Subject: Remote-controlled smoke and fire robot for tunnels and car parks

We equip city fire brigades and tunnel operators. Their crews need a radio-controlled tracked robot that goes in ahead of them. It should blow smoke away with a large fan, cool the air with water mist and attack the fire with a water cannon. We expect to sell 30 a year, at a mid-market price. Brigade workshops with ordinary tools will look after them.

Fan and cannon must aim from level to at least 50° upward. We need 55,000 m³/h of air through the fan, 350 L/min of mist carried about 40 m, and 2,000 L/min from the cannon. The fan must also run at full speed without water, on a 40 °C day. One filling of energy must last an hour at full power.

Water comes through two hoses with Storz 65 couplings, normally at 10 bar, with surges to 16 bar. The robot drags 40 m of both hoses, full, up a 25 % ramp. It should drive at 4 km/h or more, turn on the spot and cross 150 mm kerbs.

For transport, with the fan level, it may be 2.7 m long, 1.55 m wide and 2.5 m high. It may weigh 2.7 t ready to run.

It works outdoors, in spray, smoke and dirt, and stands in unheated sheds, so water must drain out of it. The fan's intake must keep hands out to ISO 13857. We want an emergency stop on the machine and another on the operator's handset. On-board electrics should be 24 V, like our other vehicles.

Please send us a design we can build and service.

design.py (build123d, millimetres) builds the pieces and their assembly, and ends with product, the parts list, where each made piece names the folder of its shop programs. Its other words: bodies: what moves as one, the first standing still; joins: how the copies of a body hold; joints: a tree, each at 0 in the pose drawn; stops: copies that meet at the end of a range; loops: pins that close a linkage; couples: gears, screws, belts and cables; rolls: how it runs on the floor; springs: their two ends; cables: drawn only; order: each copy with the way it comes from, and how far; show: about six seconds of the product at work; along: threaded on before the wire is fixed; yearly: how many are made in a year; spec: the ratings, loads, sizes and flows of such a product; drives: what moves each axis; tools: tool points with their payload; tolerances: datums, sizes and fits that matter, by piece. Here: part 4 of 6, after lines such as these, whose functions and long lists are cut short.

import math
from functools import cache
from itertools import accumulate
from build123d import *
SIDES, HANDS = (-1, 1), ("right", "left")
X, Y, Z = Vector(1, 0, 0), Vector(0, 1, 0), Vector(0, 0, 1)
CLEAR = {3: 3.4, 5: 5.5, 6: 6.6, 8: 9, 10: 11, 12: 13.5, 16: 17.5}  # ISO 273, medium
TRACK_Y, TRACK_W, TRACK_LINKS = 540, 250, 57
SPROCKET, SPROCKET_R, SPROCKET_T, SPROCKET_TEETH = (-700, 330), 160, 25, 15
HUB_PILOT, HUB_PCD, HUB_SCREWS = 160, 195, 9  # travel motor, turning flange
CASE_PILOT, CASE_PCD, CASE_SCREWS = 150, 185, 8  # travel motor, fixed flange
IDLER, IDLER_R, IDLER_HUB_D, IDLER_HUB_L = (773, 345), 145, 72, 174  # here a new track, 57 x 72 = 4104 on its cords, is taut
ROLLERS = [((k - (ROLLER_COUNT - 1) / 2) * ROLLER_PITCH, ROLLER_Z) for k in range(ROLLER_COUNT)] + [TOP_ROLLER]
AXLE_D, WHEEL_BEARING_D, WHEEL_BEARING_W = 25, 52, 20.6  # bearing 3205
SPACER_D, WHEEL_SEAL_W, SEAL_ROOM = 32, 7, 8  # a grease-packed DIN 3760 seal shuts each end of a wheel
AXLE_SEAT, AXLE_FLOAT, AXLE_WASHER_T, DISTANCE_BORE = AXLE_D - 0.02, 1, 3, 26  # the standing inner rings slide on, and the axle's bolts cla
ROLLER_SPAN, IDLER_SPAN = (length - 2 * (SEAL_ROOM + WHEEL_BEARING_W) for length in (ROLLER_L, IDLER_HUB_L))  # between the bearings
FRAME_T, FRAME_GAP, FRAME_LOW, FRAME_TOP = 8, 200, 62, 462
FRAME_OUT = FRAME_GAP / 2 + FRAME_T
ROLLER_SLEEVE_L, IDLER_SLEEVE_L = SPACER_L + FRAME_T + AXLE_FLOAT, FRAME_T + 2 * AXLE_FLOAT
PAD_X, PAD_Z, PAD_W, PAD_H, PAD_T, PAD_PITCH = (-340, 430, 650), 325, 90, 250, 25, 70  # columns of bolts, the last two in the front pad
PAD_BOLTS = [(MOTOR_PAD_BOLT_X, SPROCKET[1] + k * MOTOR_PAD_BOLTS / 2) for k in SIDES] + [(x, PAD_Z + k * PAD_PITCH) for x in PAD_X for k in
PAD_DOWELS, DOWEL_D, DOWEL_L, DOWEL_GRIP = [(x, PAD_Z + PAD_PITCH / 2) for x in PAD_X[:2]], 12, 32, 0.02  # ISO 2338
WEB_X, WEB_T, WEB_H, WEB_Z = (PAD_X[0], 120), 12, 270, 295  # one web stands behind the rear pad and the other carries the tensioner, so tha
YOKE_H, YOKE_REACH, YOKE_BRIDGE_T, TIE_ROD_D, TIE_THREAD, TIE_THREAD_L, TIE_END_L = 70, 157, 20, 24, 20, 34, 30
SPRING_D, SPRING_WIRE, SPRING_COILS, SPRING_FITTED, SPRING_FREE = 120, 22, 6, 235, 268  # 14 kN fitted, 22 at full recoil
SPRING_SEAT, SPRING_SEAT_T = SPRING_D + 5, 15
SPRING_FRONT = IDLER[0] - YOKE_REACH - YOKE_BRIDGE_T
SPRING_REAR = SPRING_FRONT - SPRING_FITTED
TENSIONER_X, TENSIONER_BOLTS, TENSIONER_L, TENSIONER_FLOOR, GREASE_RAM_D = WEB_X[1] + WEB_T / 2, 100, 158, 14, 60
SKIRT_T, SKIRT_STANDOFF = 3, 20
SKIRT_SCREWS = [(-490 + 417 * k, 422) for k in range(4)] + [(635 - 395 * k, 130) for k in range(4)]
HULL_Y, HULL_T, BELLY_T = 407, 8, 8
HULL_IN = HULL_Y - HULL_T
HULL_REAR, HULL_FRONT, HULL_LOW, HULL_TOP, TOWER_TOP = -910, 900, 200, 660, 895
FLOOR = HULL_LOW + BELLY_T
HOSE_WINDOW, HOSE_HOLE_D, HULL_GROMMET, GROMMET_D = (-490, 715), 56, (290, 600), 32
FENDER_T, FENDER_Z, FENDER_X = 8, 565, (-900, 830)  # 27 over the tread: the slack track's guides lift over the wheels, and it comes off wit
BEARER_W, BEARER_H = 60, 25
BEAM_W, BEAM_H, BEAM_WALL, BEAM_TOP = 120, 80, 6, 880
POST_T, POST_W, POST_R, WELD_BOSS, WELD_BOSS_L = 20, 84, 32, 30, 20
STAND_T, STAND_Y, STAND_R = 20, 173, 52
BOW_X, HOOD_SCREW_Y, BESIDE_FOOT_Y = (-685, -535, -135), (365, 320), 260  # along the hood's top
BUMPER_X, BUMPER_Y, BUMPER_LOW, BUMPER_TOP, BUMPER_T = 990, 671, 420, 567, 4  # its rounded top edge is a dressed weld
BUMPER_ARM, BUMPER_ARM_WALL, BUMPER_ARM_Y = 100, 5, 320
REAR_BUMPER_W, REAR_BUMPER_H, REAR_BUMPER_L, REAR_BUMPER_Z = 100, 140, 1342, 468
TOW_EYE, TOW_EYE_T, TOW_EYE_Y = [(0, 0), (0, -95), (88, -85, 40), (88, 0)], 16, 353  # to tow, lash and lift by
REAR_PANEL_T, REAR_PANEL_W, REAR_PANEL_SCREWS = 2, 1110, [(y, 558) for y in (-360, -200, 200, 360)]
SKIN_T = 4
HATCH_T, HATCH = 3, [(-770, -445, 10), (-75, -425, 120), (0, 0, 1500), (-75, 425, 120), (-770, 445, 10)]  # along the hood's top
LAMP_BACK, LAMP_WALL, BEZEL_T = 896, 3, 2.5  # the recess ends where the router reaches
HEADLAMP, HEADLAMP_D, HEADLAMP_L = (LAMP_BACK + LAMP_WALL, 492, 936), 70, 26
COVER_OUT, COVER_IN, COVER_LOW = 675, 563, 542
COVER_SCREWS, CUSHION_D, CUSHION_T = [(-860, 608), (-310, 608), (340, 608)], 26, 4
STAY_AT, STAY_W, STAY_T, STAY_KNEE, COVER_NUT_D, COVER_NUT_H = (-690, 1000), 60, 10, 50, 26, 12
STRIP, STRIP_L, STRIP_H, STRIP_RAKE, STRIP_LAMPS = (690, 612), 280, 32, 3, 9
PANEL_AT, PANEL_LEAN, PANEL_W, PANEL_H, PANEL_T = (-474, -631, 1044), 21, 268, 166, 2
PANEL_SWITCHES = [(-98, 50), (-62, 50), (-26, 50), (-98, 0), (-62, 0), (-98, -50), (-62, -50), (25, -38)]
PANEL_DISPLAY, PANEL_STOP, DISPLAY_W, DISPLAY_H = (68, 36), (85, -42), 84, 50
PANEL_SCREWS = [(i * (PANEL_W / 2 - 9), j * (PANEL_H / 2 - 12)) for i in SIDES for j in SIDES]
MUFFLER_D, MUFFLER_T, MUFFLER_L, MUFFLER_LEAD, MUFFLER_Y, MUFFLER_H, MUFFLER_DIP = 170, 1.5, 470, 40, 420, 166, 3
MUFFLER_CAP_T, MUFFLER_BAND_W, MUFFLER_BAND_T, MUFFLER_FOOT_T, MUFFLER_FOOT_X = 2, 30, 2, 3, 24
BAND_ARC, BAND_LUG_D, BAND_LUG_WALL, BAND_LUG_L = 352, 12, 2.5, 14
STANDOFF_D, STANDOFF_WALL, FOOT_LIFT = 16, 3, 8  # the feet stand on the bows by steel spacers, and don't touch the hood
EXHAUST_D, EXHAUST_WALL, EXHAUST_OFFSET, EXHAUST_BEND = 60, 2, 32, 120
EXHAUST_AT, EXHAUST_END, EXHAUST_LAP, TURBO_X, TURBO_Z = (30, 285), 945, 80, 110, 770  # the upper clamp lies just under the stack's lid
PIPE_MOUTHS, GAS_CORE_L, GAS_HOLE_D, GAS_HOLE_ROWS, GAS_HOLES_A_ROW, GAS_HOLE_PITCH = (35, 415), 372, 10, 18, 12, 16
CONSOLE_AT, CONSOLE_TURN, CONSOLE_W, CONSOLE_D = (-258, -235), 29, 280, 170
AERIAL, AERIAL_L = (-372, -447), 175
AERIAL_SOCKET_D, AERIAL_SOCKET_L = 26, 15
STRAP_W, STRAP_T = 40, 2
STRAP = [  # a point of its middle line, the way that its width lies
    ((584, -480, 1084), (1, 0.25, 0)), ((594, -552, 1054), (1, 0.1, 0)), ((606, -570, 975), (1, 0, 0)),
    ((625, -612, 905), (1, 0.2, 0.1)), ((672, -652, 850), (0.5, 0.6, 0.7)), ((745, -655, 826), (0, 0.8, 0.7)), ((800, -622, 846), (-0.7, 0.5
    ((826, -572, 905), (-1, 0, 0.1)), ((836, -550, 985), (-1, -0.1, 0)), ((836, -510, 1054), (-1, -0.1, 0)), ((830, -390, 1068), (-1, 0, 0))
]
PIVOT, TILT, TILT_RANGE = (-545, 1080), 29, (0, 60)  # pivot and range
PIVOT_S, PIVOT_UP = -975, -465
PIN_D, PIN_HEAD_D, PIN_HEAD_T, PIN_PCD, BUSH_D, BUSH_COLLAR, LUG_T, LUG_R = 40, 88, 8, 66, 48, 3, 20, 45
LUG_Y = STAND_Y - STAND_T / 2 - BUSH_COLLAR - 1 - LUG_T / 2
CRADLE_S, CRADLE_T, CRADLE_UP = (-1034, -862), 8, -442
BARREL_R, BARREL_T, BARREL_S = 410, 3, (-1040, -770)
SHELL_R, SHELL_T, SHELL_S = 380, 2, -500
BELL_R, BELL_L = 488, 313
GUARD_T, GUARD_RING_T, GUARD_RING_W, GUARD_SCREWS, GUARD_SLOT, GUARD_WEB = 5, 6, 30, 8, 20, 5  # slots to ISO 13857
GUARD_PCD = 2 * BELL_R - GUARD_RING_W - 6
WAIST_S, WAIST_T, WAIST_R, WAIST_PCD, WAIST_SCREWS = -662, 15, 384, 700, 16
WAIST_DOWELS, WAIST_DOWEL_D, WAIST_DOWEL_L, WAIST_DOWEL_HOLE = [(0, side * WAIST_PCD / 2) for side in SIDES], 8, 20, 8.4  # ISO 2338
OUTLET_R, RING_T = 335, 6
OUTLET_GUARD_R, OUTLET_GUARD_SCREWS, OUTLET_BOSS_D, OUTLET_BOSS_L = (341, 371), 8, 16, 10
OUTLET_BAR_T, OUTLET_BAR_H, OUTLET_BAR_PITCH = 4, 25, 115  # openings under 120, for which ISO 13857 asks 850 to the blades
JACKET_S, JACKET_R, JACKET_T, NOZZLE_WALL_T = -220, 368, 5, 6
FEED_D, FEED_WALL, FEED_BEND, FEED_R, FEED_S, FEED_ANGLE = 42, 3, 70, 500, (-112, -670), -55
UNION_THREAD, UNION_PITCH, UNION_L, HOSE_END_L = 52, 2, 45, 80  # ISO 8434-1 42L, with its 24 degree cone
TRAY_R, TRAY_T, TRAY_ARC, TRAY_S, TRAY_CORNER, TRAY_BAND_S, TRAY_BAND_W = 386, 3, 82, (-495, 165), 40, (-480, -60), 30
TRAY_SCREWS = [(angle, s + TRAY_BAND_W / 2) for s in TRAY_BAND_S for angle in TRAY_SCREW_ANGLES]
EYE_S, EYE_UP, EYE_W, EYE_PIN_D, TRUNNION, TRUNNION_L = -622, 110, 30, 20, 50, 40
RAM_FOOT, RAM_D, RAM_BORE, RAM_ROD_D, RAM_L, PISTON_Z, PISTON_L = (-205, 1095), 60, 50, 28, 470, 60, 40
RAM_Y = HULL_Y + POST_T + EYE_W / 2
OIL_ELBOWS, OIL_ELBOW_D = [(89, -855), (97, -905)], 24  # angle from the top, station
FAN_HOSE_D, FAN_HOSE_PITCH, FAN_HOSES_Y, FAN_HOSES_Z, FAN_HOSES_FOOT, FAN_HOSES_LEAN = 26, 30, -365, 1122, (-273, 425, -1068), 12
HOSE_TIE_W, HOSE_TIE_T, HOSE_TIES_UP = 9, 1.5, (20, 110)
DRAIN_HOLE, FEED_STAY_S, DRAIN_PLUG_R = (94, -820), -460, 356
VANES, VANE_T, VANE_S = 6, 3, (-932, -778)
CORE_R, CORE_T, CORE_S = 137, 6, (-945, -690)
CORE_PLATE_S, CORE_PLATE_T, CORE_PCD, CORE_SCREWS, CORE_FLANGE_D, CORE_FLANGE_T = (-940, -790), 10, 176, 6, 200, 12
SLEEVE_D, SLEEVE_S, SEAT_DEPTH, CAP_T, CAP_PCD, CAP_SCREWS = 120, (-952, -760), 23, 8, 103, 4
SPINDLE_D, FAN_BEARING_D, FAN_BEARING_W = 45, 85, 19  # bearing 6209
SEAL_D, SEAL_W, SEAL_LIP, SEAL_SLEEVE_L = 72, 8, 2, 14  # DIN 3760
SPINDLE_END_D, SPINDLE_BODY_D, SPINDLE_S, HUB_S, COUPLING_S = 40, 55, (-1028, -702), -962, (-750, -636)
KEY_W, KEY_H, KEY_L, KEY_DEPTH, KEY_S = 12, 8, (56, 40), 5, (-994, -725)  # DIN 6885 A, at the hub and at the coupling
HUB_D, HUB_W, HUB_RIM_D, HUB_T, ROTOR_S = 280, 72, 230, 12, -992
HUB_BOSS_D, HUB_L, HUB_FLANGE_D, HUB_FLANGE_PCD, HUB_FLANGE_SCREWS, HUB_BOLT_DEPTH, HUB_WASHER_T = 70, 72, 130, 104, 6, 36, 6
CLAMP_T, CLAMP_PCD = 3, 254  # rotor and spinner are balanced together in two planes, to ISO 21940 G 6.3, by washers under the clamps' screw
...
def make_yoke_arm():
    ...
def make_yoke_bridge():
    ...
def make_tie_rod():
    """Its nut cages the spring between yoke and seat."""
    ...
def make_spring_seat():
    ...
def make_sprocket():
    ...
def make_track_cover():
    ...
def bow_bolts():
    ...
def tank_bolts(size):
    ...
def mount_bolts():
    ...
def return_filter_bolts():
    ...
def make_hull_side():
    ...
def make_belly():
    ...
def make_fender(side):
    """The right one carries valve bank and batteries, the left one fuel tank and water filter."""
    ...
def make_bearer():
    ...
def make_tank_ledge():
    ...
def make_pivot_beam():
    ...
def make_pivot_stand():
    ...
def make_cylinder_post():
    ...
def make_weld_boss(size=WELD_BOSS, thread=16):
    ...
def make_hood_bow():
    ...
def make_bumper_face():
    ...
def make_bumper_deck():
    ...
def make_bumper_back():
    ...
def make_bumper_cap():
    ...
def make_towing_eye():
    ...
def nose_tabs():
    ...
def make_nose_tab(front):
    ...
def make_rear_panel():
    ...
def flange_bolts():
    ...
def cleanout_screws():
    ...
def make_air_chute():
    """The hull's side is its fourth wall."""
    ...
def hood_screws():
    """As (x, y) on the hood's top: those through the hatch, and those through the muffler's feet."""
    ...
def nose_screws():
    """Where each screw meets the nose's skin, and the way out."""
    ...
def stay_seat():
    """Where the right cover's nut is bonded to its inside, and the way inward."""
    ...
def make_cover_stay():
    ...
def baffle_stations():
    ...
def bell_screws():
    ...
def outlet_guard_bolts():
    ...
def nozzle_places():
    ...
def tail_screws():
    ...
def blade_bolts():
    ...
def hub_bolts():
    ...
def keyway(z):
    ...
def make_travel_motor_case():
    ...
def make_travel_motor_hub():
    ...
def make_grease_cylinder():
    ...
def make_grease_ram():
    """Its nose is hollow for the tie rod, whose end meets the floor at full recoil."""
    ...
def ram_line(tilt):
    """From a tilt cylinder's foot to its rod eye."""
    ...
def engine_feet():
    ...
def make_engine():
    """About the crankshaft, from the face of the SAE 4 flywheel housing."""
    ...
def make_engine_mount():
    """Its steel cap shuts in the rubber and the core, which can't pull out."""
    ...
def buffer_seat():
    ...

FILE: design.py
def box_bosses():
    """Tapped bosses in the control box, as (thread, top, points)."""
    return [(3, BOSS_H, [(BOARD_AT[0] + x, BOARD_AT[1] + y) for x, y in BOARD_BOLTS]),
            (6, BOSS_H, [(CONTROLLER_AT[0] + x, CONTROLLER_AT[1] + y) for x, y in CONTROLLER_BOLTS] + [(RELAY_AT[0] + x, RELAY_AT[1] + y) for x, y in RELAY_BOLTS]),
            (6, BOX[2], bolt_square(*LID_BOLTS))]

def socket_seat(name):
    row, k = divmod(SOCKET_NAMES.index(name), SOCKETS // 2)
    return Vector((k - (SOCKETS / 2 - 1) / 2) * SOCKET_PITCH, BOX[1] / 2, SOCKET_OUT[row])


def make_control_box():
    with BuildPart() as box:
        block(about(BOX[0]), about(BOX[1]), (0, BOX[2]), 8)
        block(about(BOX[0] - 2 * BOX_T), about(BOX[1] - 2 * BOX_T), (BOX_T, BOX[2]), 6, Mode.SUBTRACT)
        for d, top, points in box_bosses():
            rods(points, Z, 22 if top > BOSS_H else 2 * d + 1, top)
            bores([(*p, top) for p in points], -Z, d, 10)
        bores(bolt_square(*BOX_BOLTS), Z, CLEAR[8], BOX_T)
        bores([socket_seat(name) for name in LOOM_SOCKETS], -Y, LOOM_SOCKET_D + 0.2, BOX_T)
        bores([socket_seat("supply")], -Y, SUPPLY_SOCKET_D + 0.3, BOX_T)
    return box.part


def make_box_lid():
    with BuildPart() as lid:
        block(about(BOX[0]), about(BOX[1]), (0, 4), 8)
        bores(bolt_square(*LID_BOLTS), Z, CLEAR[6], 4)
    return lid.part


def make_socket(d):
    with BuildPart() as socket:
        revolve(turned([(d, 12), (d + 4, 5), (d + 2, SOCKET_H - 5)], start=-12), Axis.Z)
    return socket.part


def make_module(size, bolts):
    """A sealed electronic unit with two ears along y."""
    with BuildPart() as module:
        block(about(size[0]), about(size[1]), (0, size[2]), 5)
        block(about(18), about(bolts + 16), (0, 4), 5)
        bores([(0, y) for y in about(bolts)], Z, CLEAR[6], 4)
    return module.part


def make_driver_board():
    with BuildPart() as board:
        with BuildSketch():
            Rectangle(*BOARD[:2])
            holes(BOARD_BOLTS, 3.2)
        extrude(amount=BOARD[2])
    return board.part


def make_toggle_switch():
    with BuildPart() as switch:
        revolve(turned([(12, 24), (19, 4), (13, 7, 9)], start=-24, edge=0.5), Axis.Z)
        add(Solid.make_cone(2.5, 3.5, 20, Plane((0, 0, 7), z_dir=(0, -0.3, 1))))
    return switch.part


def make_mushroom_switch():
    with BuildPart() as switch:
        revolve(turned([(22, 40), (54, 3), (28, 12), (40, 6), (40, 6, 28)], start=-40), Axis.Z)
    return switch.part


def make_isolator():
    with BuildPart() as isolator:
        revolve(turned([(58, 36), (22, 20)], start=-36), Axis.Z)
        rods([(0, y, -36) for y in about(30)], -Z, 10, 22)  # studs
        bores([(0, 0)], Z, 12, 20)
    return isolator.part


def make_isolator_key():
    with BuildPart() as key:
        rods([(0, 0)], Z, 12, 26)
        block(about(60), about(12), (24, 48), 5)
    return key.part


def make_breaker():
    with BuildPart() as breaker:
        block(about(30), about(16), (-40, 0), 2)
        revolve(turned([(12, 10), (6, 6)], edge=0.5), Axis.Z)
    return breaker.part


def make_cover_nut():
    with BuildPart() as nut:
        revolve(turned([(COVER_NUT_D, 1.5), (16, COVER_NUT_H - 1.5)], [(8, COVER_NUT_H)], edge=0.3), Axis.Z)
    return nut.part


def make_grease_nipple():
    with BuildPart() as nipple:
        revolve(turned([(6, 6), (8, 3), (4.5, 3), (6.5, 4)], start=-6, edge=0.5), Axis.Z)
    return nipple.part


def make_drain_plug():
    with BuildPart() as plug:
        revolve(turned([(10, 8), (14, 3)], start=-8, edge=0.5), Axis.Z)
        with BuildSketch(Plane.XY.offset(3)):
            RegularPolygon(2.5, 6, major_radius=False)
        extrude(amount=-5, mode=Mode.SUBTRACT)
    return plug.part


def make_grommet(d, wall):
    with BuildPart() as grommet:
        revolve(turned([(d + 8, 3), (d, wall + 0.4), (d + 8, 3)], [(d - 6, wall + 6.4)], -wall - 3.4), Axis.Z)
    return grommet.part


def make_flap_valve():
    with BuildPart() as valve:
        add(make_grommet(FLAP_D, TANK_T))
        rods([(0, 0, 3)], Z, FLAP_D, 1.5)
    return valve.part


def make_display():
    with BuildPart() as display:
        block(about(DISPLAY_W), about(DISPLAY_H), (0, 5), 3)
        block(about(DISPLAY_W - 8), about(DISPLAY_H - 8), (-28, 0), 1)
        block(about(DISPLAY_W - 20), about(DISPLAY_H - 20), (4, 5), 1, Mode.SUBTRACT)
    return display.part


def make_headlamp():
    with BuildPart() as lamp:
        revolve(turned([(16, 24), (54, 8, HEADLAMP_D), (HEADLAMP_D, HEADLAMP_L - 8)], start=-24), Axis.Z)
        bores([(0, 0, HEADLAMP_L)], -Z, HEADLAMP_D - 8, 4)
        rods([(*p, HEADLAMP_L - 4) for p in bolt_circle(50, 10)], Z, 8, 3)
        revolve(Plane.XZ * outline([(0, HEADLAMP_L - 10), (18, HEADLAMP_L - 10), (18, HEADLAMP_L + 7, 15), (0, HEADLAMP_L + 7)]), Axis.Z)  # lens
    return lamp.part


def make_lamp_strip():
    with BuildPart() as strip:
        block(about(STRIP_L + 60), about(STRIP_H + 24), (-8, -1.5), 6)
        block(about(STRIP_L), about(STRIP_H + 24), (-8, 0), 6)
        block(about(STRIP_L), about(STRIP_H), (0, 1), 8)
        with Locations((0, 0, 3)), GridLocations(29, 0, STRIP_LAMPS, 1):
            Cone(12, 8, 4)
    return strip.part


def make_sonar():
    with BuildPart() as sonar:
        revolve(turned([(18, 40), (26, 10)], start=-40), Axis.Z)
    return sonar.part


def make_aerial():
    with BuildPart() as aerial:
        revolve(turned([(16, 14), (24, 8), (14, 22, 7), (3, AERIAL_L - 35), (5, 5)], start=-14, edge=0.5), Axis.Z)
    return aerial.part


def make_aerial_socket():
    """The aerial unscrews by hand, and lets the hatch slide out."""
    with BuildPart() as socket:
        revolve(turned([(AERIAL_SOCKET_D, 2), (22, AERIAL_SOCKET_L - 2)], [(16, AERIAL_SOCKET_L - 3), (4, 3)], edge=0.3), Axis.Z)
    return socket.part


def make_console():
    half, front = CONSOLE_W / 2 - 12, -CONSOLE_D / 2
    with BuildPart() as console:
        extrude(Plane.YZ * outline([(front + 8, 0, 6), (-front, 0, 6), (-front, 100, 10), (front + 40, 92, 6), (front + 8, 74, 6)]), half, both=True)
        for x in (-70, 70):  # joysticks
            add(Solid.make_cone(22, 9, 30, Plane((x, 15, 92))))
            rods([(x, 15, 120)], Z, 24, 24)
        rods([(-25, 0, 92)], Z, 32, 44)
        rods([(x, front + 8, z) for x in (-52, -32, 32, 52, 72) for z in (22, 54)], -Y, 10, 10)
        rods([(x, front + 8, 38) for x in (-98, 102)], -Y, 30, 8)
    return console.part


def make_console_guard():
    half, front = CONSOLE_W / 2, -CONSOLE_D / 2
    with BuildPart() as guard:
        for side in SIDES:
            with BuildSketch(Plane.YZ.offset(side * (half - 12))):
                add(outline([(front, 0, 8), (-front, 0, 8), (-front, 150, 20), (front + 42, 172, 16), (front, 110, 16)]))
                add(outline([(front + 20, 104, 4), (-front - 14, 104, 6), (-front - 14, 138, 8), (front + 50, 152, 6)]), mode=Mode.SUBTRACT)
            extrude(amount=side * 12)
        rods([(6 - half, front + 10, 102), (6 - half, front + 46, 161)], X, 14, CONSOLE_W - 12)
    return guard.part


def make_console_stop():
    with BuildPart() as button:
        revolve(turned([(20, 10), (34, 8), (34, 6, 22)]), Axis.Z)
    return button.part


def make_carrying_strap():
    ends = [spot(CONSOLE, side * (CONSOLE_W / 2 + STRAP_W / 2 - 12), -CONSOLE_D / 2 - out, 24) for side in SIDES for out in (0, 25)]
    wide = spot(CONSOLE, 1, 0, 0) - CONSOLE.position
    line = [*ends[:2], *(Vector(p) for p, _ in STRAP), *ends[:1:-1]]
    widths = [wide, wide, *(Vector(w).normalized() for _, w in STRAP), -wide, -wide]
    with BuildPart() as strap:
        for k in range(3 * len(line) - 2):
            point, width = blend(line, k / 3), blend(widths, k / 3)
            way = (blend(line, k / 3 + 0.001) - point).normalized()
            with BuildSketch(Plane(point, x_dir=width - way * width.dot(way), z_dir=way)):
                Rectangle(STRAP_W, STRAP_T)
        loft()
    return strap.part


def make_mist_nozzle():
    with BuildPart() as nozzle:
        with BuildSketch():
            RegularPolygon(7, 6, major_radius=False)
        extrude(amount=10)
        rods([(0, 0)], -Z, 10, 7)
        bores([(0, 0, -7)], Z, 2, 17)
    return nozzle.part


def make_oil_elbow():
    with BuildPart() as elbow:
        add(make_bent_pipe([(0, 0, -20), (0, 0, 48), (-70, 0, 56)], 30, OIL_ELBOW_D - 0.2, 3))
        revolve(turned([(36, 12)], [(OIL_ELBOW_D - 2, 12)]), Axis.Z)
    return elbow.part


def make_hose_tie():
    with BuildPart() as tie:
        with BuildSketch():
            SlotCenterToCenter(FAN_HOSE_PITCH, FAN_HOSE_D + 2 * HOSE_TIE_T, rotation=90)
            with Locations((FAN_HOSE_D / 2 + 3, 0)):
                Rectangle(6, 10)  # head
            SlotCenterToCenter(FAN_HOSE_PITCH, FAN_HOSE_D, rotation=90, mode=Mode.SUBTRACT)
        extrude(amount=HOSE_TIE_W)
    return tie.part


def make_key(length):
    with BuildPart() as key:
        with BuildSketch(Plane.YZ):
            SlotOverall(length, KEY_W, rotation=90)
        extrude(amount=KEY_H)
    return key.part


def make_shaft_coupling():
    length, seat = COUPLING_S[1] - COUPLING_S[0], SPINDLE_S[1] - COUPLING_S[0] + 2
    with BuildPart() as coupling:
        revolve(turned([(66, 28), (80, length - 56), (66, 28)], [(SPINDLE_END_D, seat), (25, length - seat)], edge=0.5), Axis.Z)
        keyway((0, seat))
        block((0, 15.8), about(8), (seat, length), mode=Mode.SUBTRACT)
    return coupling.part


def make_fan_motor():
    with BuildPart() as motor:
        revolve(turned([(MOTOR_PILOT - 0.05, 9), (102, 150), (80, 20)], start=-9), Axis.Z)
        with BuildSketch():
            RectangleRounded(118, 118, 14, rotation=45)
        extrude(amount=MOTOR_FLANGE_T)
        bores([(0, 0, -9)], Z, 25.1, 69)
        bores(bolt_circle(MOTOR_PCD, 4), Z, CLEAR[10], MOTOR_FLANGE_T)
        for angle, s in MOTOR_PORTS:
            rods([(0, 0, s - MOTOR_S)], polar(1, angle), 40, PORT_R)
            bores([polar(PORT_R, angle, s - MOTOR_S)], polar(-1, angle), PORT_THREAD, PORT_DEPTH + 3)
    return motor.part


def make_fan_motor_shaft():
    out = MOTOR_S - COUPLING_S[1] + 45
    with BuildPart() as shaft:
        revolve(turned([(24.98, out + 59.8)], start=-out), Axis.Z)
        block((0, 15.5), about(8), (3 - out, 43 - out))
    return shaft.part


def make_pipe_collar():
    with BuildPart() as collar:
        revolve(turned([(COLLAR_D, 22), (COLLAR_D - 10, COLLAR_L - 44), (COLLAR_D, 22)], [(CANNON_D - 0.04, COLLAR_L)], -COLLAR_L / 2, 2), Axis.Z)
        block((-COLLAR_D / 2 - 14, -CANNON_D / 2 - 4), about(44), about(64), 5)  # lock bars
        rods([(-COLLAR_D / 2 - 5, -32, z) for z in about(36)], Y, 15, 64)  # their screws
    return collar.part


def make_cannon_elbow():
    return make_bent_pipe([(0, 0, 0), (0, 0, -140), polar(120, -110, -140)], 76, CANNON_D, CANNON_WALL)


def make_nozzle_body():
    with BuildPart() as body:
        revolve(turned([(120, 52), (94, NOZZLE_BODY_L - 52)], edge=3), Axis.Z)
        block((ACTUATOR_UP + 24, -50), about(30), (8, 44), 3)  # the actuator's seat
        rods([(0, -68, 26)], Y, 16, 136)  # spanner lugs
        bores([(0, 0)], Z, PIPE_BORE - 12, NOZZLE_BODY_L)
        bores([(0, 0)], Z, PIPE_THREAD, PIPE_THREAD_L + GASKET_ROOM)
    return body.part


def make_pattern_sleeve():
    start = NOZZLE_BODY_L - 90
    with BuildPart() as sleeve:
        revolve(turned([(108, 30), (124, 60), (124, 34, 136)], [(94.2, 90 + PATTERN_STROKE), (80, 34 - PATTERN_STROKE)], start), Axis.Z)
        rods([(*p, start + 123) for p in bolt_circle(118, 18)], Z, 10, 9)  # fog teeth
        block((ACTUATOR_UP - 14, -58), about(26), (start + 50, start + 76), 4)
    return sleeve.part


def make_nozzle_actuator():
    with BuildPart() as case:
        block(about(48), about(56), (-170, 50), 14)
        rods([(0, 0, 50)], Z, 32, 80)
        bores([(0, 0, 130)], -Z, 16.1, 60)
        bores([(0, 0, 80.1)], -Z, 22.1, PATTERN_STROKE + 10.2)
    return case.part


def make_actuator_rod():
    with BuildPart() as rod:
        revolve(turned([(22, 10), (16, NOZZLE_BODY_L - 120)], start=70), Axis.Z)
    return rod.part


# ---------------------------------------------------------------- Where the copies stand; right side first
def on_tracks(points, outs=(0,), way=None):
    """Places on both track units at points (x, z) and outs from the track's middle; way turns z outward (1), inward (-1) or away from that middle (0)."""
    return [Pos(at) if way is None else facing(at, Y * side * (way or math.copysign(1, out)))
            for side in SIDES for x, z in points for out in outs for at in [Vector(x, side * (TRACK_Y + out), z)]]


def on_flanks(points, y, way=None):
    """Places at points (x, z), y to each side of the middle."""
    return on_tracks(points, (y - TRACK_Y,), way)


def on_face(places, points, z=0, flip=False):
    return [place * Location((x, y, z), (180 * flip, 0, 0)) for place in places for x, y in points]


def station(s, flip=False, up=0):
    return [DUCT * Location((up, 0, s), (180 * flip, 0, 0))]


def round_duct(places, r, way=1):
    return [DUCT * Location(Plane(polar(r, angle, s), x_dir=Z, z_dir=polar(way, angle))) for angle, s in places]

@cache
def places():
    """The places of each piece's copies."""
    home, centre = [Location()], [(0, 0)]
    drives, wheels = on_tracks([SPROCKET], way=1), on_tracks(ROLLERS, way=1)
    roller_bearings, idler_bearings = on_tracks(ROLLERS, about(ROLLER_SPAN), 0), on_tracks([IDLER], about(IDLER_SPAN), 0)
    bearings = roller_bearings + idler_bearings
    axle_ends = on_tracks(ROLLERS, (-FRAME_OUT, FRAME_OUT + AXLE_FLOAT), 0) + on_tracks([IDLER], about(2 * (FRAME_OUT + AXLE_FLOAT)), 0)
    tensioners = [facing((TENSIONER_X, side * TRACK_Y, IDLER[1]), X) for side in SIDES]
    spring_seats = on_face(tensioners, centre, SPRING_REAR - SPRING_SEAT_T - TENSIONER_X)
    tie_rods = on_face(spring_seats, centre, flip=True)
    skirt, bumper_z = FRAME_OUT + SKIRT_STANDOFF, (BUMPER_LOW + BUMPER_TOP) / 2
    eyes = on_flanks([(HULL_FRONT, bumper_z - BUMPER_ARM / 2)], TOW_EYE_Y) + [place * Rot(0, 0, 180) for place in on_flanks([(HULL_REAR, REAR_BUMPER_Z - REAR_BUMPER_H / 2)], TOW_EYE_Y)]
    line = ram_line(TILT)
    rams = [place * Rot(0, math.degrees(math.atan2(line.X, line.Z)), 0) for place in on_flanks([RAM_FOOT], RAM_Y)]
    trunnions = [DUCT * Location((EYE_UP, -side * (RAM_Y - EYE_W / 2), EYE_S), (90 * side, 0, 0)) for side in SIDES]
    pins, pumps = on_flanks([PIVOT], STAND_Y + STAND_T / 2, 1), [facing(Vector(CRANK) - X * PUMP_PLATE_T, -X)]
    flywheel = on_face(pumps, centre, -PUMP_PLATE_T - FLYWHEEL_DEPTH)
    nipples = [facing((MANIFOLD_AT[0] - MANIFOLD / 2, side * INLET_Y, MANIFOLD_AT[1]), -X) for side in SIDES]
    mist_port, *manifold_taps = (facing((MANIFOLD_AT[0], y, MANIFOLD_AT[1] - MANIFOLD / 2), -Z) for y in (MIST_VALVE_Y, *MANIFOLD_TAPS_Y))
    swivel, swivel_outlet = [facing((PIVOT[0], SWIVEL_Y[0], PIVOT[1]), Y)], DUCT * Pos(PIVOT_UP, -SWIVEL_Y[1], PIVOT_S)
    fittings = on_face([*nipples, mist_port], centre, NIPPLE_L - PIPE_THREAD_L) + [swivel_outlet * Location(Plane((SWIVEL_LEG[1], 0, 0), x_dir=-Z, z_dir=X))]
    buffer, union = [swivel_outlet * Pos(buffer_seat())], [DUCT * Location(polar(FEED_R, FEED_ANGLE, FEED_S[1]), (180, 0, 0))]
    filter_taps = [Pos(WATER_FILTER) * facing(polar(FILTER_SEAT, angle, z), polar(1, angle)) for *_, angle, z in FILTER_TAPS]
    oil_top, fuel_top = TANK_FLOOR_T + OIL_TANK[2], TANK_FLOOR_T + FUEL_TANK[2]
    tank_bosses = [OIL * facing((OIL_SIGHT[0], -OIL_TANK[1] / 2, TANK_FLOOR_T + OIL_SIGHT[1]), -Y), *on_face([OIL], [OIL_COCK, OIL_SENDER], flip=True),
                   *on_face([FUEL], [FUEL_OUTLET, FUEL_RETURN, FUEL_SENDER], fuel_top), FUEL * facing((FUEL_TANK[0] / 2 - 2 * TANK_T, FUEL_DRAIN[0], TANK_FLOOR_T + FUEL_DRAIN[1]), X)]
    drain_bosses = on_face([OIL], [FAN_DRAIN], oil_top) + on_face([OIL], [*TRAVEL_DRAINS, PUMP_DRAIN], flip=True)
    fuel_sides = on_face([FUEL], [(x, 0) for x in about(FUEL_TANK[0] - 5 * TANK_T)], TANK_FLOOR_T)
    lid_seats = on_face(home, HAND_HOLE_SCREWS, AIR_Z[1]) + on_face(home, STACK_SCREWS, STACK_TOP)
    tank_fittings, oil_ports = on_face(tank_bosses, centre, WELD_BOSS_L), on_face([OIL], OIL_PORTS, -TANK_FLANGE_T, True)
    cleanout, fuel_cell = oil_top + CLEANOUT_RING_T + CLEANOUT_GASKET[1], about(FUEL_CELL, FUEL_OUTLET[1])
    fillers = on_face([OIL], [OIL_FILLER], cleanout + CLEANOUT_T) + on_face([FUEL], [FUEL_FILLER], fuel_top + FUEL_NECK_L)
    strap, sockets = [Pos(sum(BATTERY_X) / 2, BATTERY_Y, FENDER_Z + BATTERY_FRAME_T)], [CABINET * facing(socket_seat(name), Y) for name in LOOM_SOCKETS]
    supply = [CABINET * facing(socket_seat("supply"), Y)]
    isolator, breakers = ([facing((HULL_REAR, *at), -X) for at in points] for points in ([ISOLATOR], BREAKERS))
    headlamps = [facing((HEADLAMP[0], side * HEADLAMP[1], HEADLAMP[2]), X) for side in SIDES]
    aerial = on_face([TOP], [AERIAL])
    stays = [Location((STAY_AT[0], 0, 0), (0, 0, turn)) for turn in (0, 180)]
    cover_nuts = [stay * Pos(-STAY_AT[0], 0) * facing(*stay_seat()) for stay in stays]
    receiver, controller, relay = [Location(RECEIVER, (90, 0, 0))], *(on_face([CABINET], [at], BOSS_H) for at in (CONTROLLER_AT, RELAY_AT))
    junctions = [place * Rot(-90 * side, 0, 0) for side, place in zip(SIDES, on_flanks([JUNCTION], HULL_Y))]
    inclinometer, encoder = [Pos(PIVOT[0], 0, BEAM_TOP)], station(CRADLE_S[1] + CRADLE_T, up=CRADLE_UP + 12)
    caps = station(SLEEVE_S[0], True) + station(SLEEVE_S[1])
    fan_bearings = on_face(caps, centre, -SEAT_DEPTH)
    clamps = station(ROTOR_S - HUB_W / 2, True) + station(ROTOR_S + HUB_W / 2)
    band_pitch, band_end = (BOW_X[2] - BOW_X[1]) / math.cos(math.radians(MUFFLER_DIP)), polar(MUFFLER_D / 2 + MUFFLER_BAND_T, BAND_ARC / 2)
    band_lugs = [MUFFLER * facing((band_end.X - BAND_LUG_D / 2, side * band_end.Y, z), Y * side) for side in SIDES for z in (0, band_pitch)]
    intake_s, muffler_end = BARREL_S[0] - SHELL_T - BELL_L, MUFFLER_L - MUFFLER_LEAD
    rim_screws = [(angle, intake_s + BELL_L - h) for angle, h in bell_screws()]
    nose = [facing(point, way) for point, way in nose_screws()]
    return {
        "Track": on_tracks(centre),
        "Inner track plate": on_tracks(centre, (FRAME_T / 2 - FRAME_OUT,)),
        "Outer track plate": on_tracks(centre, (FRAME_OUT - FRAME_T / 2,)),
        "Track web": on_tracks([(x, WEB_Z) for x in WEB_X]),
        "Spring web": on_tracks([(PAD_X[1], WEB_Z)]),
        "Track pad": on_tracks(centre, (-FRAME_OUT - PAD_T / 2,)),
        "Motor pad": on_tracks(centre, (-FRAME_OUT - PAD_T / 2,)),
        "Track frame dowel": on_tracks(PAD_DOWELS, (-FRAME_OUT,), -1),
        "Track frame bolt": on_flanks(PAD_BOLTS, HULL_IN, -1),
        "Roller": wheels,
        "Roller axle": wheels,
        "Wheel bearing outer": bearings,
        "Wheel bearing inner": bearings,
        "Bearing spacer": on_face(roller_bearings[::2] + idler_bearings, centre, WHEEL_BEARING_W),
        "Roller sleeve": on_face(roller_bearings[1::2], centre, WHEEL_BEARING_W),
        "Roller distance tube": wheels,
        "Wheel seal": on_face(bearings, centre, WHEEL_BEARING_W + SEAL_ROOM - WHEEL_SEAL_W),
        "Axle bolt": on_face(axle_ends, centre, AXLE_WASHER_T),
        "Axle washer": axle_ends,
        "Idler hub": on_tracks([IDLER], way=1),
        "Idler wheel": on_tracks([IDLER], way=1),
        "Idler axle": on_tracks([IDLER], way=1),
        "Idler sleeve": on_tracks([IDLER], about(FRAME_GAP - 2 * AXLE_FLOAT), 0),
        "Idler distance tube": on_tracks([IDLER], way=1),
        "Yoke arm": on_tracks([IDLER], about(FRAME_GAP - 2 * AXLE_FLOAT - FRAME_T)),
        "Yoke bridge": on_tracks([(SPRING_FRONT, IDLER[1])]),
        "Tie rod": tie_rods,
        "Tie rod nut": tie_rods,
        "Spring seat": spring_seats,
        "Recoil spring": on_face(tensioners, centre, SPRING_REAR - TENSIONER_X),
        "Grease cylinder": tensioners,
        "Grease ram": spring_seats,
        "Tensioner screw": on_face(tensioners, [(0, y) for y in about(TENSIONER_BOLTS)], -WEB_T, True),
        "Travel motor case": drives,
        "Travel motor hub": drives,
        "Travel motor screw": on_face(drives, bolt_circle(CASE_PCD, CASE_SCREWS), -FRAME_OUT - PAD_T, True),
        "Sprocket": drives,
        "Sprocket screw": on_face(drives, bolt_circle(HUB_PCD, HUB_SCREWS), SPROCKET_T / 2),
        "Cover stand-off": on_tracks(SKIRT_SCREWS, (FRAME_OUT,), 1),
        "Track cover": on_tracks(centre, (skirt + SKIRT_T / 2,)),
        "Track cover screw": on_tracks(SKIRT_SCREWS, (skirt + SKIRT_T,), 1),

        "Belly": home,
        "Hull side": on_flanks(centre, HULL_Y - HULL_T / 2),
        "Hull grommet": on_flanks([HULL_GROMMET], HULL_Y, 1)[:1],
        "Air chute": [Pos(0, 0, FLOOR)],
        "Overboard pipe": [Pos(*OVERBOARD, OVERBOARD_LOW)],
        "Right fender": home,
        "Left fender": home,
        "Bearer": [*(Pos(x, 0, FLOOR + BEARER_H) for x in ENGINE_FEET_X), Pos(COOLER)],
        "Tank ledge": [OIL * Rot(0, 0, 90 - 90 * side) * Pos(0, HULL_IN - LEDGE_W / 2) for side in SIDES],
        "Pivot beam": [Pos(PIVOT[0], 0, BEAM_TOP - BEAM_H / 2)],
        "Pivot stand": on_flanks([PIVOT], STAND_Y),
        "Cylinder post": on_flanks([RAM_FOOT], HULL_Y + POST_T / 2),
        "Weld boss": on_flanks([RAM_FOOT], HULL_Y, -1),
        "Cover stay": stays,
        "Hood bow": on_face([TOP], [(x, 0) for x in BOW_X], -SKIN_T),
        "Bow screw": on_flanks(bow_bolts(), HULL_Y, 1),
        "Bumper face": [Pos(0, 0, BUMPER_LOW)],
        "Bumper deck": [Pos(0, 0, BUMPER_LOW), Pos(0, 0, BUMPER_TOP - BUMPER_T)],
        "Bumper back": [Pos(BUMPER_X, 0, bumper_z)],
        "Bumper arm": [Location(((HULL_FRONT + BUMPER_X) / 2, side * BUMPER_ARM_Y, bumper_z), (0, 0, 90)) for side in SIDES],
        "Rear bumper": [Pos(HULL_REAR - REAR_BUMPER_W / 2, 0, REAR_BUMPER_Z)],
        "Bumper cap": on_flanks([(HULL_REAR - REAR_BUMPER_W / 2, REAR_BUMPER_Z)], (REAR_BUMPER_L + BUMPER_T) / 2),
        "Towing eye": eyes,
        "Side nose tab": nose_tabs()[::2],
        "Front nose tab": nose_tabs()[1::2],
        "Rear panel": home,
        "Rear panel screw": [facing((HULL_REAR - REAR_PANEL_T, *p), -X) for p in REAR_PANEL_SCREWS],

        "Engine mount": [Pos(x, y, z - MOUNT_H) for x, y, z in engine_feet()],
        "Mount screw": on_face([Pos(x, 0, FLOOR) for x in ENGINE_FEET_X], mount_bolts(), flip=True),
        "Engine": [Pos(CRANK)],
        "Engine screw": [Pos(x, y, z + ENGINE_FOOT_T) for x, y, z in engine_feet()],
        "Flywheel coupling": flywheel,
        "Flywheel screw": on_face(flywheel, bolt_circle(FLYWHEEL_PCD, FLYWHEEL_BOLTS), FLYWHEEL_DISC_T),
        "Pump plate": pumps,
        "Pump plate screw": on_face(pumps, bolt_circle(BELL_PCD, BELL_BOLTS, 15)),
        "Oil pumps": pumps,
        "Pump screw": on_face(pumps, bolt_square(PUMP_BOLTS, PUMP_BOLTS), PUMP_FLANGE_T),
        "Exhaust elbow": [Pos(*EXHAUST_AT, EXHAUST_END)],
        "Inner air duct wall": home,
        "Outer air duct wall": [Pos(0, AIR_Y[1] - AIR_T / 2)],
        "Rear air duct floor": home,
        "Front air duct floor": home,
        "Air duct roof": home,
        "Air duct cover": [Pos(0, 0, AIR_Z[1])],
        "Stack lid": [Pos(0, 0, STACK_TOP)],
        "Weld nut": on_face(lid_seats, centre, -AIR_T, True),
        "Air cover screw": on_face(lid_seats, centre, AIR_T),
        "Air duct screw": [facing((x, AIR_Y[0] + AIR_T, z), Y) for x, z in AIR_SCREWS],
        "Oil cooler": [Pos(COOLER)],
        "Cooler screw": on_face([Pos(COOLER)], [(0, side * ENGINE_FOOT_Y) for side in SIDES], FOOT_T),
        "Return filter": [Pos(RETURN_FILTER)],
        "Return filter screw": on_flanks(return_filter_bolts(), HULL_Y, 1)[:2],
        "Valve bank": [Pos(VALVE_BANK)],
        "Booster pump": [Pos(BOOSTER)],
        "Water filter": [Pos(WATER_FILTER)],
        "Water cooler": [Pos(WATER_COOLER)],
        "Drain valve": on_face([Pos(at) for at in (BOOSTER, WATER_COOLER, WATER_FILTER)], centre, flip=True),
        "Mist relief valve": filter_taps[:1],
        "Pressure sender": filter_taps[1:],
        "Foot screw": [place for at, bolts in ((BOOSTER, BOOSTER_BOLTS), (WATER_COOLER, WATER_FILTER_BOLTS), (VALVE_BANK, VALVE_BANK_BOLTS), (WATER_FILTER, WATER_FILTER_BOLTS))
                       for place in on_face([Pos(at)], bolt_square(*bolts), FOOT_T)],
        "Oil tank floor": [OIL],
        "Oil tank shell": on_face([OIL], centre, TANK_FLOOR_T),
        "Oil tank side": on_face([OIL], [(x, 0) for x in about(OIL_TANK[0] - 5 * TANK_T)], TANK_FLOOR_T),
        "Filler neck": fillers,
        "Oil tank baffle": on_face([OIL], centre, TANK_FLOOR_T),
        "Tank flange": on_face([OIL], OIL_PORTS, flip=True),
        "Tank boss": tank_bosses,
        "Drain boss": drain_bosses,
        "Drain tube": on_face(drain_bosses, centre, WELD_BOSS_L),
        "Oil temperature sender": tank_fittings[2:3],
        "Suction strainer": oil_ports[:1],
        "Return diffuser": oil_ports[1:],
        "Tank flange screw": on_face(oil_ports, flange_bolts(), FITTING_T),
        "Sight glass": tank_fittings[:1],
        "Drain cock": [tank_fittings[1], manifold_taps[0]],
        "Clean-out ring": on_face([OIL], centre, oil_top),
        "Clean-out gasket": on_face([OIL], centre, cleanout - sum(CLEANOUT_GASKET) / 2),
        "Clean-out cover": on_face([OIL], centre, cleanout),
        "Clean-out screw": on_face([OIL], cleanout_screws(), cleanout + CLEANOUT_T),
        "Fuel tank floor": [FUEL],
        "Fuel tank shell": on_face([FUEL], centre, TANK_FLOOR_T),
        "Fuel tank side": fuel_sides[:1],
        "Outer fuel tank side": fuel_sides[1:],
        "Fuel tank neck": on_face([FUEL], [FUEL_FILLER], fuel_top),
        "Fuel tank baffle": on_face([FUEL], [(0, y) for y in fuel_cell], TANK_FLOOR_T),
        "Flap valve": [FUEL * facing((0, y - side * TANK_T / 2, TANK_FLOOR_T + FLAP_Z), Y * -side) for side, y in zip(SIDES, fuel_cell)],
        "Dip tube": tank_fittings[3:5],
        "Fuel level sender": tank_fittings[5:6],
        "Fuel drain valve": tank_fittings[6:],
        "Filler cap": on_face(fillers, centre, FILLER_L),
        "Tank screw": on_face([OIL], tank_bolts(OIL_TANK), TANK_FLOOR_T) + on_face([FUEL], tank_bolts(FUEL_TANK), TANK_FLOOR_T),
        "Manifold": [Pos(MANIFOLD_AT[0], 0, MANIFOLD_AT[1])],
        "Manifold end": on_flanks([MANIFOLD_AT], HULL_IN - SHIM_T - MANIFOLD_END_T / 2),
        "Manifold shim": on_flanks([MANIFOLD_AT], HULL_IN - SHIM_T / 2),
        "Manifold screw": on_flanks(bolt_square(*MANIFOLD_BOLTS, MANIFOLD_AT), HULL_Y, 1),
        "Nipple": [*nipples, mist_port],
        "Pipe gasket": on_face(fittings + station(NOZZLE_S, up=CANNON_UP), centre, PIPE_THREAD_L + (GASKET_ROOM - GASKET_T) / 2),
        "Hose inlet": fittings[:2],
        "Ball valve": fittings[3:],
        "Mist valve": fittings[2:3],
        "Thermal relief valve": manifold_taps[1:],
        "Hose tail": [Pos(MANIFOLD_AT[0], SWIVEL_Y[0], MANIFOLD_AT[1] + MANIFOLD / 2)],
        "Swivel stand": on_face(swivel, centre, SWIVEL_SEAT),
        "Swivel inlet": swivel,
        "Swivel screw": on_face(swivel, SWIVEL_BOLTS, SWIVEL_SEAT + SWIVEL_STAND_T),
        "Swivel outlet": [swivel_outlet],
        "Swivel buffer": buffer,
        "Swivel stay": station(CRADLE_S[1]),
        "Buffer screw": on_face(buffer, centre, BUFFER_H + CRADLE_T),

        "Battery": [Pos(x, BATTERY_Y, FENDER_Z) for x in BATTERY_X],
        "Battery frame": strap,
        "Battery pad": on_face(strap, centre, BATTERY[2] - BATTERY_FRAME_T),
        "Battery strap": strap,
        "Battery screw": on_face(strap, BATTERY_SCREWS, BATTERY_STRAP_T),
        "Battery fuse": [Pos(BATTERY_X[0], BATTERY_Y, FENDER_Z) * Pos(-BATTERY_POST[0], *BATTERY_POST[1:])],
        "Earth screw": on_flanks([EARTH], HULL_Y, 1)[:1],
        "Isolator": isolator,
        "Isolator key": isolator,
        "Circuit breaker": breakers,
        "Control box": [CABINET],
        "Box screw": on_face([CABINET], bolt_square(*BOX_BOLTS), BOX_T),
        "Box lid": on_face([CABINET], centre, BOX[2]),
        "Lid screw": on_face([CABINET], bolt_square(*LID_BOLTS), BOX[2] + 4),
        "Loom socket": sockets,
        "Supply socket": supply,
        "Back nut": on_face(sockets, centre, -BOX_T, True) + on_face(headlamps, centre, 0.1 - LAMP_WALL, True),
        "Driver board": on_face([CABINET], [BOARD_AT], BOSS_H),
        "Board screw": on_face([CABINET * Pos(*BOARD_AT)], BOARD_BOLTS, BOSS_H + BOARD[2]),
        "Controller": controller,
        "Safety relay": relay,
        "Radio receiver": receiver,
        "Junction box": junctions,
        "Body inclinometer": inclinometer,
        "Tilt encoder": encoder,
        "Module screw": on_face(controller, CONTROLLER_BOLTS, 4) + on_face(relay, RELAY_BOLTS, 4) + on_face(receiver, [(0, y) for y in about(RECEIVER_BOLTS)], 4)
        + on_face(junctions + inclinometer + encoder, [(0, y) for y in about(SENSOR_BOLTS)], 4),
        "Obstacle sensor": [facing((HULL_FRONT, 0, SONAR_Z), X)],
        "Sensor nut": [facing((HULL_FRONT - BELLY_T, 0, SONAR_Z), -X)],

        "Hood": home,
        "Grille": [GRILLE],
        "Grille rim": home,
        "Aerial": aerial,
        "Aerial socket": on_face(aerial, centre, -SKIN_T, True),
        "Engine hatch": [TOP],
        "Hood screw": on_face([TOP], hood_screws()[0], HATCH_T),
        "Nose": home,
        "Right side cover": home,
        "Left side cover": home,
        "Cushion washer": on_flanks(COVER_SCREWS, COVER_OUT, 1) + nose + on_face(nose, centre, -SKIN_T - CUSHION_T),
        "Side cover screw": on_flanks(COVER_SCREWS, COVER_OUT + CUSHION_T, 1),
        "Cover nut": cover_nuts,
        "Stay screw": on_face(cover_nuts, centre, COVER_NUT_H + STAY_T),
        "Nose screw": on_face(nose, centre, CUSHION_T),
        "Right lamp housing": home,
        "Left lamp housing": home,
        "Headlamp": headlamps,
        "Lamp strip": [place * Rot(0, -STRIP_RAKE, 0) * Rot(-90 * side, 0, 0) for side, place in zip(SIDES, on_flanks([STRIP], COVER_OUT - SKIN_T))],
        "Panel housing": home,
        "Control panel": [PANEL],
        "Panel screw": on_face([PANEL], PANEL_SCREWS, PANEL_T),
        "Toggle switch": on_face([PANEL], PANEL_SWITCHES, PANEL_T),
        "Toggle nut": on_face([PANEL], PANEL_SWITCHES, flip=True) + on_face(breakers, centre, REAR_PANEL_T),
        "Emergency stop button": on_face([PANEL], [PANEL_STOP], PANEL_T),
        "Switch nut": on_face([PANEL], [PANEL_STOP], flip=True) + on_face(isolator, centre, REAR_PANEL_T) + on_face(supply, centre, -BOX_T, True),
        "Display": on_face([PANEL], [PANEL_DISPLAY], PANEL_T),
        "Muffler shell": on_face([MUFFLER], centre, -MUFFLER_LEAD),
        "Rear muffler cap": [MUFFLER * Pos(0, 0, 5 - MUFFLER_LEAD)],
        "Front muffler cap": [MUFFLER * Location((0, 0, muffler_end - 5), (0, 0, 180))],
        "Muffler baffle": [MUFFLER * Location((0, 0, z), (0, 0, 180 * k)) for k, z in enumerate(baffle_stations())],
        "Muffler core": on_face([GAS_CORE], centre, -GAS_CORE_L / 2),
        "Muffler packing": on_face([MUFFLER], centre, baffle_stations()[0] + MUFFLER_CAP_T),
        "Muffler rail": [MUFFLER * Pos(band_end.X - BAND_LUG_D, 0)],
        "Muffler band": [MUFFLER * Pos(0, 0, z) for z in (0, band_pitch)],
        "Band lug": band_lugs,
        "Band screw": on_face(band_lugs[:2], centre, BAND_LUG_L),
        "Band nut": on_face(band_lugs[2:], centre, BAND_LUG_L),
        "Rear muffler foot": [TOP * Pos(BOW_X[1], 0, FOOT_LIFT)],
        "Front muffler foot": [TOP * Pos(BOW_X[2], 0, FOOT_LIFT)],
        "Foot spacer": on_face([TOP], hood_screws()[1], -SKIN_T),
        "Muffler screw": on_face([TOP], hood_screws()[1], FOOT_LIFT + MUFFLER_FOOT_T),
        "Exhaust pipe": home,
        "Exhaust lagging": home,
        "Tailpipe": on_face([MUFFLER], [(-EXHAUST_OFFSET, 0)], PIPE_MOUTHS[1]),
        "Console": [CONSOLE],
        "Console guard": [CONSOLE],
        "Console stop button": [CONSOLE * facing((0, 8 - CONSOLE_D / 2, 42), -Y)],
        "Carrying strap": home,

        "Barrel": station(BARREL_S[0]),
        "Intake bell": station(BARREL_S[0] - SHELL_T, True),
        "Cone": station(WAIST_S - BARREL_T, True),
        "Guard ring": station(intake_s),
        "Guard lug": round_duct(rim_screws, BELL_R - 0.1),
        "Bell screw": round_duct(rim_screws, BELL_R + SHELL_T),
        "Intake guard": station(intake_s - GUARD_T),
        "Guard rib": [DUCT * Location((0, 0, intake_s), (0, 0, 360 * k / GUARD_SCREWS)) for k in range(GUARD_SCREWS)],
        "Guard screw": on_face(station(intake_s - GUARD_T, True), bolt_circle(GUARD_PCD, GUARD_SCREWS)),
        "Cradle plate": station(CRADLE_S[0]) + station(CRADLE_S[1]),
        "Cradle pad": [DUCT * Rot(0, 0, 180)],
        "Pivot lug": [DUCT * Pos(PIVOT_UP, -side * LUG_Y, PIVOT_S) for side in SIDES],
        "Pivot bush": on_flanks([PIVOT], LUG_Y + LUG_T / 2, 1),
        "Pivot pin": pins,
        "Pivot pin screw": on_face(pins, bolt_circle(PIN_PCD, 3), PIN_HEAD_T),
        "Grease nipple": on_face(pins, centre, PIN_HEAD_T),
        "Cylinder barrel": rams,
        "Cylinder rod": on_face(rams, centre, line.length),
        "Rod eye": on_face(rams, centre, line.length),
        "Eye pin": on_flanks([RAM_FOOT], RAM_Y - EYE_W / 2, 1) + trunnions,
        "Waist ring": station(WAIST_S),
        "Waist dowel": on_face(station(WAIST_S), WAIST_DOWELS, WAIST_T - WAIST_DOWEL_L),
        "Waist screw": on_face(station(WAIST_S - BARREL_T, True), bolt_circle(WAIST_PCD, WAIST_SCREWS, 180 / WAIST_SCREWS)),
        "Trunnion block": trunnions,
        "Neck": station(WAIST_S + WAIST_T + SHELL_T),
        "Outlet shell": station(SHELL_S),
        "Liner": station(WAIST_S + WAIST_T),
        "Jacket ring": station(JACKET_S - RING_T),
        "Nozzle wall": station(JACKET_S),
        "Water jacket": station(JACKET_S),
        "Outlet ring": station(-RING_T),
        "Drain plug": station(0, up=-DRAIN_PLUG_R),
        "Outlet guard boss": on_face(station(0), outlet_guard_bolts()),
        "Outlet guard rim": station(OUTLET_BOSS_L),
        "Middle outlet bar": station(OUTLET_BOSS_L + GUARD_T),
        "Inner outlet bar": [place for side in SIDES for place in station(OUTLET_BOSS_L + GUARD_T, up=side * OUTLET_BAR_PITCH)],
        "Outer outlet bar": [place for side in SIDES for place in station(OUTLET_BOSS_L + GUARD_T, up=side * 2 * OUTLET_BAR_PITCH)],
        "Outlet guard screw": on_face(station(OUTLET_BOSS_L + GUARD_T), outlet_guard_bolts()),
        "Mist nozzle": round_duct(nozzle_places(), OUTLET_R - 0.1, -1),
        "Mist pipe": [DUCT * Rot(0, 0, FEED_ANGLE)],
        "Mist union": union,
        "Mist hose end": on_face(union, centre, UNION_L - 16),
        "Pipe stay": [DUCT * Rot(0, 0, FEED_ANGLE)],
        "Drip tray": [DUCT * Rot(0, 0, 180)],
        "Tray band": [DUCT * Location((0, 0, s), (0, 0, 180)) for s in TRAY_BAND_S],
        "Tray screw": round_duct([(180 + angle, s) for angle, s in TRAY_SCREWS], TRAY_R + TRAY_T),
        "Oil elbow": round_duct(OIL_ELBOWS, BARREL_R),
        "Hose tie": [DUCT * FAN_HOSES * Pos(0, 0, up) for up in HOSE_TIES_UP],
        "Grommet": round_duct([DRAIN_HOLE], BARREL_R),
        "Guide vane": [DUCT * Rot(0, 0, 360 * k / VANES) for k in range(VANES)],
        "Support tube": station(CORE_S[0]),
        "Support plate": station(CORE_PLATE_S[0]) + station(CORE_PLATE_S[1]),
        "Support screw": on_face(station(SLEEVE_S[0], True) + station(CORE_PLATE_S[1] + CORE_PLATE_T + CORE_FLANGE_T), bolt_circle(CORE_PCD, CORE_SCREWS)),
        "Bearing sleeve": station(SLEEVE_S[0]),
        "Fan bearing outer": fan_bearings,
        "Fan bearing inner": fan_bearings,
        "Bearing cap": caps,
        "Shaft seal": on_face(caps, centre, CAP_T - SEAL_LIP - SEAL_W),
        "Bearing cap screw": on_face(caps, bolt_circle(CAP_PCD, CAP_SCREWS, 45), CAP_T),
        "Fan spindle": station(SPINDLE_S[0]),
        "Seal sleeve": on_face(fan_bearings, centre, FAN_BEARING_W),
        "Hub key": station(KEY_S[0], up=SPINDLE_END_D / 2 - KEY_DEPTH),
        "Key": station(KEY_S[1], up=SPINDLE_END_D / 2 - KEY_DEPTH),
        "Shaft coupling": station(COUPLING_S[0]),
        "Coupling cover": station(CORE_PLATE_S[1] + CORE_PLATE_T),
        "Fan motor": station(MOTOR_S),
        "Fan motor shaft": station(MOTOR_S),
        "Fan motor screw": on_face(station(MOTOR_S), bolt_circle(MOTOR_PCD, 4), MOTOR_FLANGE_T),
        "Port adaptor": round_duct(MOTOR_PORTS, PORT_R),
        "Tail cone": station(TAIL_S, True),
        "Tail cone screw": round_duct(tail_screws(), TAIL[-1][0] + FAIRING_T),
        "Fan hub": station(ROTOR_S),
        "Hub boss": station(HUB_S),
        "Hub screw": on_face(station(ROTOR_S - HUB_T / 2, True), hub_bolts()),
        "Fan blade": [DUCT * Location((0, 0, ROTOR_S), (0, 0, 360 * k / BLADES)) for k in range(BLADES)],
        "Blade clamp": clamps,
        "Blade screw": on_face(clamps, blade_bolts(), CLAMP_T),
        "Spinner post": station(SPINNER_S),
        "Spinner": station(SPINNER_S),
        "Hub washer": station(SPINNER_S - FAIRING_T, True),
        "Hub bolt": station(SPINNER_S - FAIRING_T - HUB_WASHER_T, True),
        "Saddle pad": station(SADDLE_S[1]),
        "Rear saddle": on_face([DUCT], [(0, side * SADDLE_Y) for side in SIDES]),
        "Front saddle": on_face([DUCT], [(0, side * SADDLE_Y) for side in SIDES]),
        "Rear cannon pipe": station(CANNON_S[0], up=CANNON_UP),
        "Front cannon pipe": station(CANNON_S[2], up=CANNON_UP),
        "Muzzle": station(CANNON_S[3], up=CANNON_UP),
        "Pipe collar": [place for s in CANNON_JOINTS for place in station(s, up=CANNON_UP)],
        "Cannon elbow": station(2 * CANNON_JOINTS[0] - CANNON_S[0], up=CANNON_UP),
        "Nozzle body": station(NOZZLE_S, up=CANNON_UP),
        "Pattern sleeve": station(NOZZLE_S, up=CANNON_UP),
        "Nozzle actuator": station(NOZZLE_S, up=CANNON_UP + ACTUATOR_UP),
        "Actuator rod": station(NOZZLE_S, up=CANNON_UP + ACTUATOR_UP),
    }


def copies(name, piece):
    return [place * piece for place in places()[name]]


if __name__ == "__main__":
    assembly = Compound(children=[
        *copies("Track", make_track()),  # Track
        *copies("Inner track plate", make_track_plate(inner=True)),  # Inner track plate
        *copies("Outer track plate", make_track_plate(inner=False)),  # Outer track plate
        *copies("Track web", make_track_web()),  # Track web
        *copies("Spring web", make_track_web(spring=True)),  # Spring web
        *copies("Track pad", make_track_pad()),  # Track pad
        *copies("Motor pad", make_motor_pad()),  # Motor pad
        *copies("Track frame dowel", make_dowel(DOWEL_D, DOWEL_L)),  # Track frame dowel
        *copies("Track frame bolt", make_screw("ISO4762 M16x30")),  # Track frame bolt, thread lock
        *copies("Roller", make_roller()),  # Roller
        *copies("Roller axle", make_axle()),  # Roller axle
        *copies("Wheel bearing outer", make_bearing_ring(AXLE_D, WHEEL_BEARING_D, WHEEL_BEARING_W, outer=True)),  # Wheel bearing outer
        *copies("Wheel bearing inner", make_bearing_ring(AXLE_D, WHEEL_BEARING_D, WHEEL_BEARING_W, outer=False)),  # Wheel bearing inner
        *copies("Bearing spacer", make_bearing_spacer()),  # Bearing spacer
        *copies("Roller sleeve", make_bearing_spacer(ROLLER_SLEEVE_L)),  # Roller sleeve
        *copies("Roller distance tube", make_distance_tube(ROLLER_SPAN)),  # Roller distance tube
        *copies("Wheel seal", make_seal(SPACER_D, WHEEL_BEARING_D, WHEEL_SEAL_W)),  # Wheel seal
        *copies("Axle bolt", make_screw("ISO4017 M12x25")),  # Axle bolt, thread lock
        *copies("Axle washer", make_tube(37, 12, AXLE_WASHER_T)),  # Axle washer
        *copies("Idler hub", make_idler_hub()),  # Idler hub
        *copies("Idler wheel", make_idler_wheel()),  # Idler wheel
        *copies("Idler axle", make_axle()),  # Idler axle
        *copies("Idler sleeve", make_bearing_spacer(IDLER_SLEEVE_L)),  # Idler sleeve
        *copies("Idler distance tube", make_distance_tube(IDLER_SPAN)),  # Idler distance tube
        *copies("Yoke arm", make_yoke_arm()),  # Yoke arm
        *copies("Yoke bridge", make_yoke_bridge()),  # Yoke bridge
        *copies("Tie rod", make_tie_rod()),  # Tie rod
        *copies("Tie rod nut", make_nut(TIE_THREAD, 30, 18, 6)),  # Tie rod nut
        *copies("Spring seat", make_spring_seat()),  # Spring seat
        *copies("Recoil spring", make_tube(SPRING_D, SPRING_WIRE, SPRING_FITTED)),  # Recoil spring
        *copies("Grease cylinder", make_grease_cylinder()),  # Grease cylinder
        *copies("Grease ram", make_grease_ram()),  # Grease ram
        *copies("Tensioner screw", make_screw("ISO4762 M12x30")),  # Tensioner screw
        *copies("Travel motor case", make_travel_motor_case()),  # Travel motor case
        *copies("Travel motor hub", make_travel_motor_hub()),  # Travel motor hub
        *copies("Travel motor screw", make_screw("ISO4762 M12x50")),  # Travel motor screw, thread lock
        *copies("Sprocket", make_sprocket()),  # Sprocket
        *copies("Sprocket screw", make_screw("ISO4762 M12x40")),  # Sprocket screw, thread lock
        *copies("Cover stand-off", make_tube(STANDOFF_D, STANDOFF_WALL, SKIRT_STANDOFF)),  # Cover stand-off
        *copies("Track cover", make_track_cover()),  # Track cover
        *copies("Track cover screw", make_screw("ISO7380 M8x30")),  # Track cover screw
        *copies("Belly", make_belly()),  # Belly
        *copies("Hull side", make_hull_side()),  # Hull side
        *copies("Hull grommet", make_grommet(GROMMET_D, HULL_T)),  # Hull grommet
        *copies("Air chute", make_air_chute()),  # Air chute
        *copies("Overboard pipe", make_tube(SMALL_TAIL_D, 2, OVERBOARD_L)),  # Overboard pipe
        *copies("Right fender", make_fender(-1)),  # Right fender
        *copies("Left fender", make_fender(1)),  # Left fender
        *copies("Bearer", make_bearer()),  # Bearer
        *copies("Tank ledge", make_tank_ledge()),  # Tank ledge
        *copies("Pivot beam", make_pivot_beam()),  # Pivot beam
        *copies("Pivot stand", make_pivot_stand()),  # Pivot stand
        *copies("Cylinder post", make_cylinder_post()),  # Cylinder post
        *copies("Weld boss", make_weld_boss()),  # Weld boss
        *copies("Cover stay", make_cover_stay()),  # Cover stay
        *copies("Hood bow", make_hood_bow()),  # Hood bow
        *copies("Bow screw", make_screw("ISO4762 M8x16")),  # Bow screw
        *copies("Bumper face", make_bumper_face()),  # Bumper face
        *copies("Bumper deck", make_bumper_deck()),  # Bumper deck
        *copies("Bumper back", make_bumper_back()),  # Bumper back
        *copies("Bumper arm", make_box_tube(BUMPER_ARM, BUMPER_ARM, BUMPER_ARM_WALL, BUMPER_X - HULL_FRONT)),  # Bumper arm
        *copies("Rear bumper", make_box_tube(REAR_BUMPER_W, REAR_BUMPER_H, BUMPER_T, REAR_BUMPER_L)),  # Rear bumper
        *copies("Bumper cap", make_bumper_cap()),  # Bumper cap
        *copies("Towing eye", make_towing_eye()),  # Towing eye
        *copies("Side nose tab", make_nose_tab(front=False)),  # Side nose tab
        *copies("Front nose tab", make_nose_tab(front=True)),  # Front nose tab
        *copies("Rear panel", make_rear_panel()),  # Rear panel
        *copies("Rear panel screw", make_screw("ISO7380 M8x12")),  # Rear panel screw, thread lock
        *copies("Engine mount", make_engine_mount()),  # Engine mount
        *copies("Mount screw", make_screw("ISO4017 M12x40")),  # Mount screw, thread lock
        *copies("Engine", make_engine()),  # Engine
        *copies("Engine screw", make_screw("ISO4762 M16x35")),  # Engine screw, thread lock
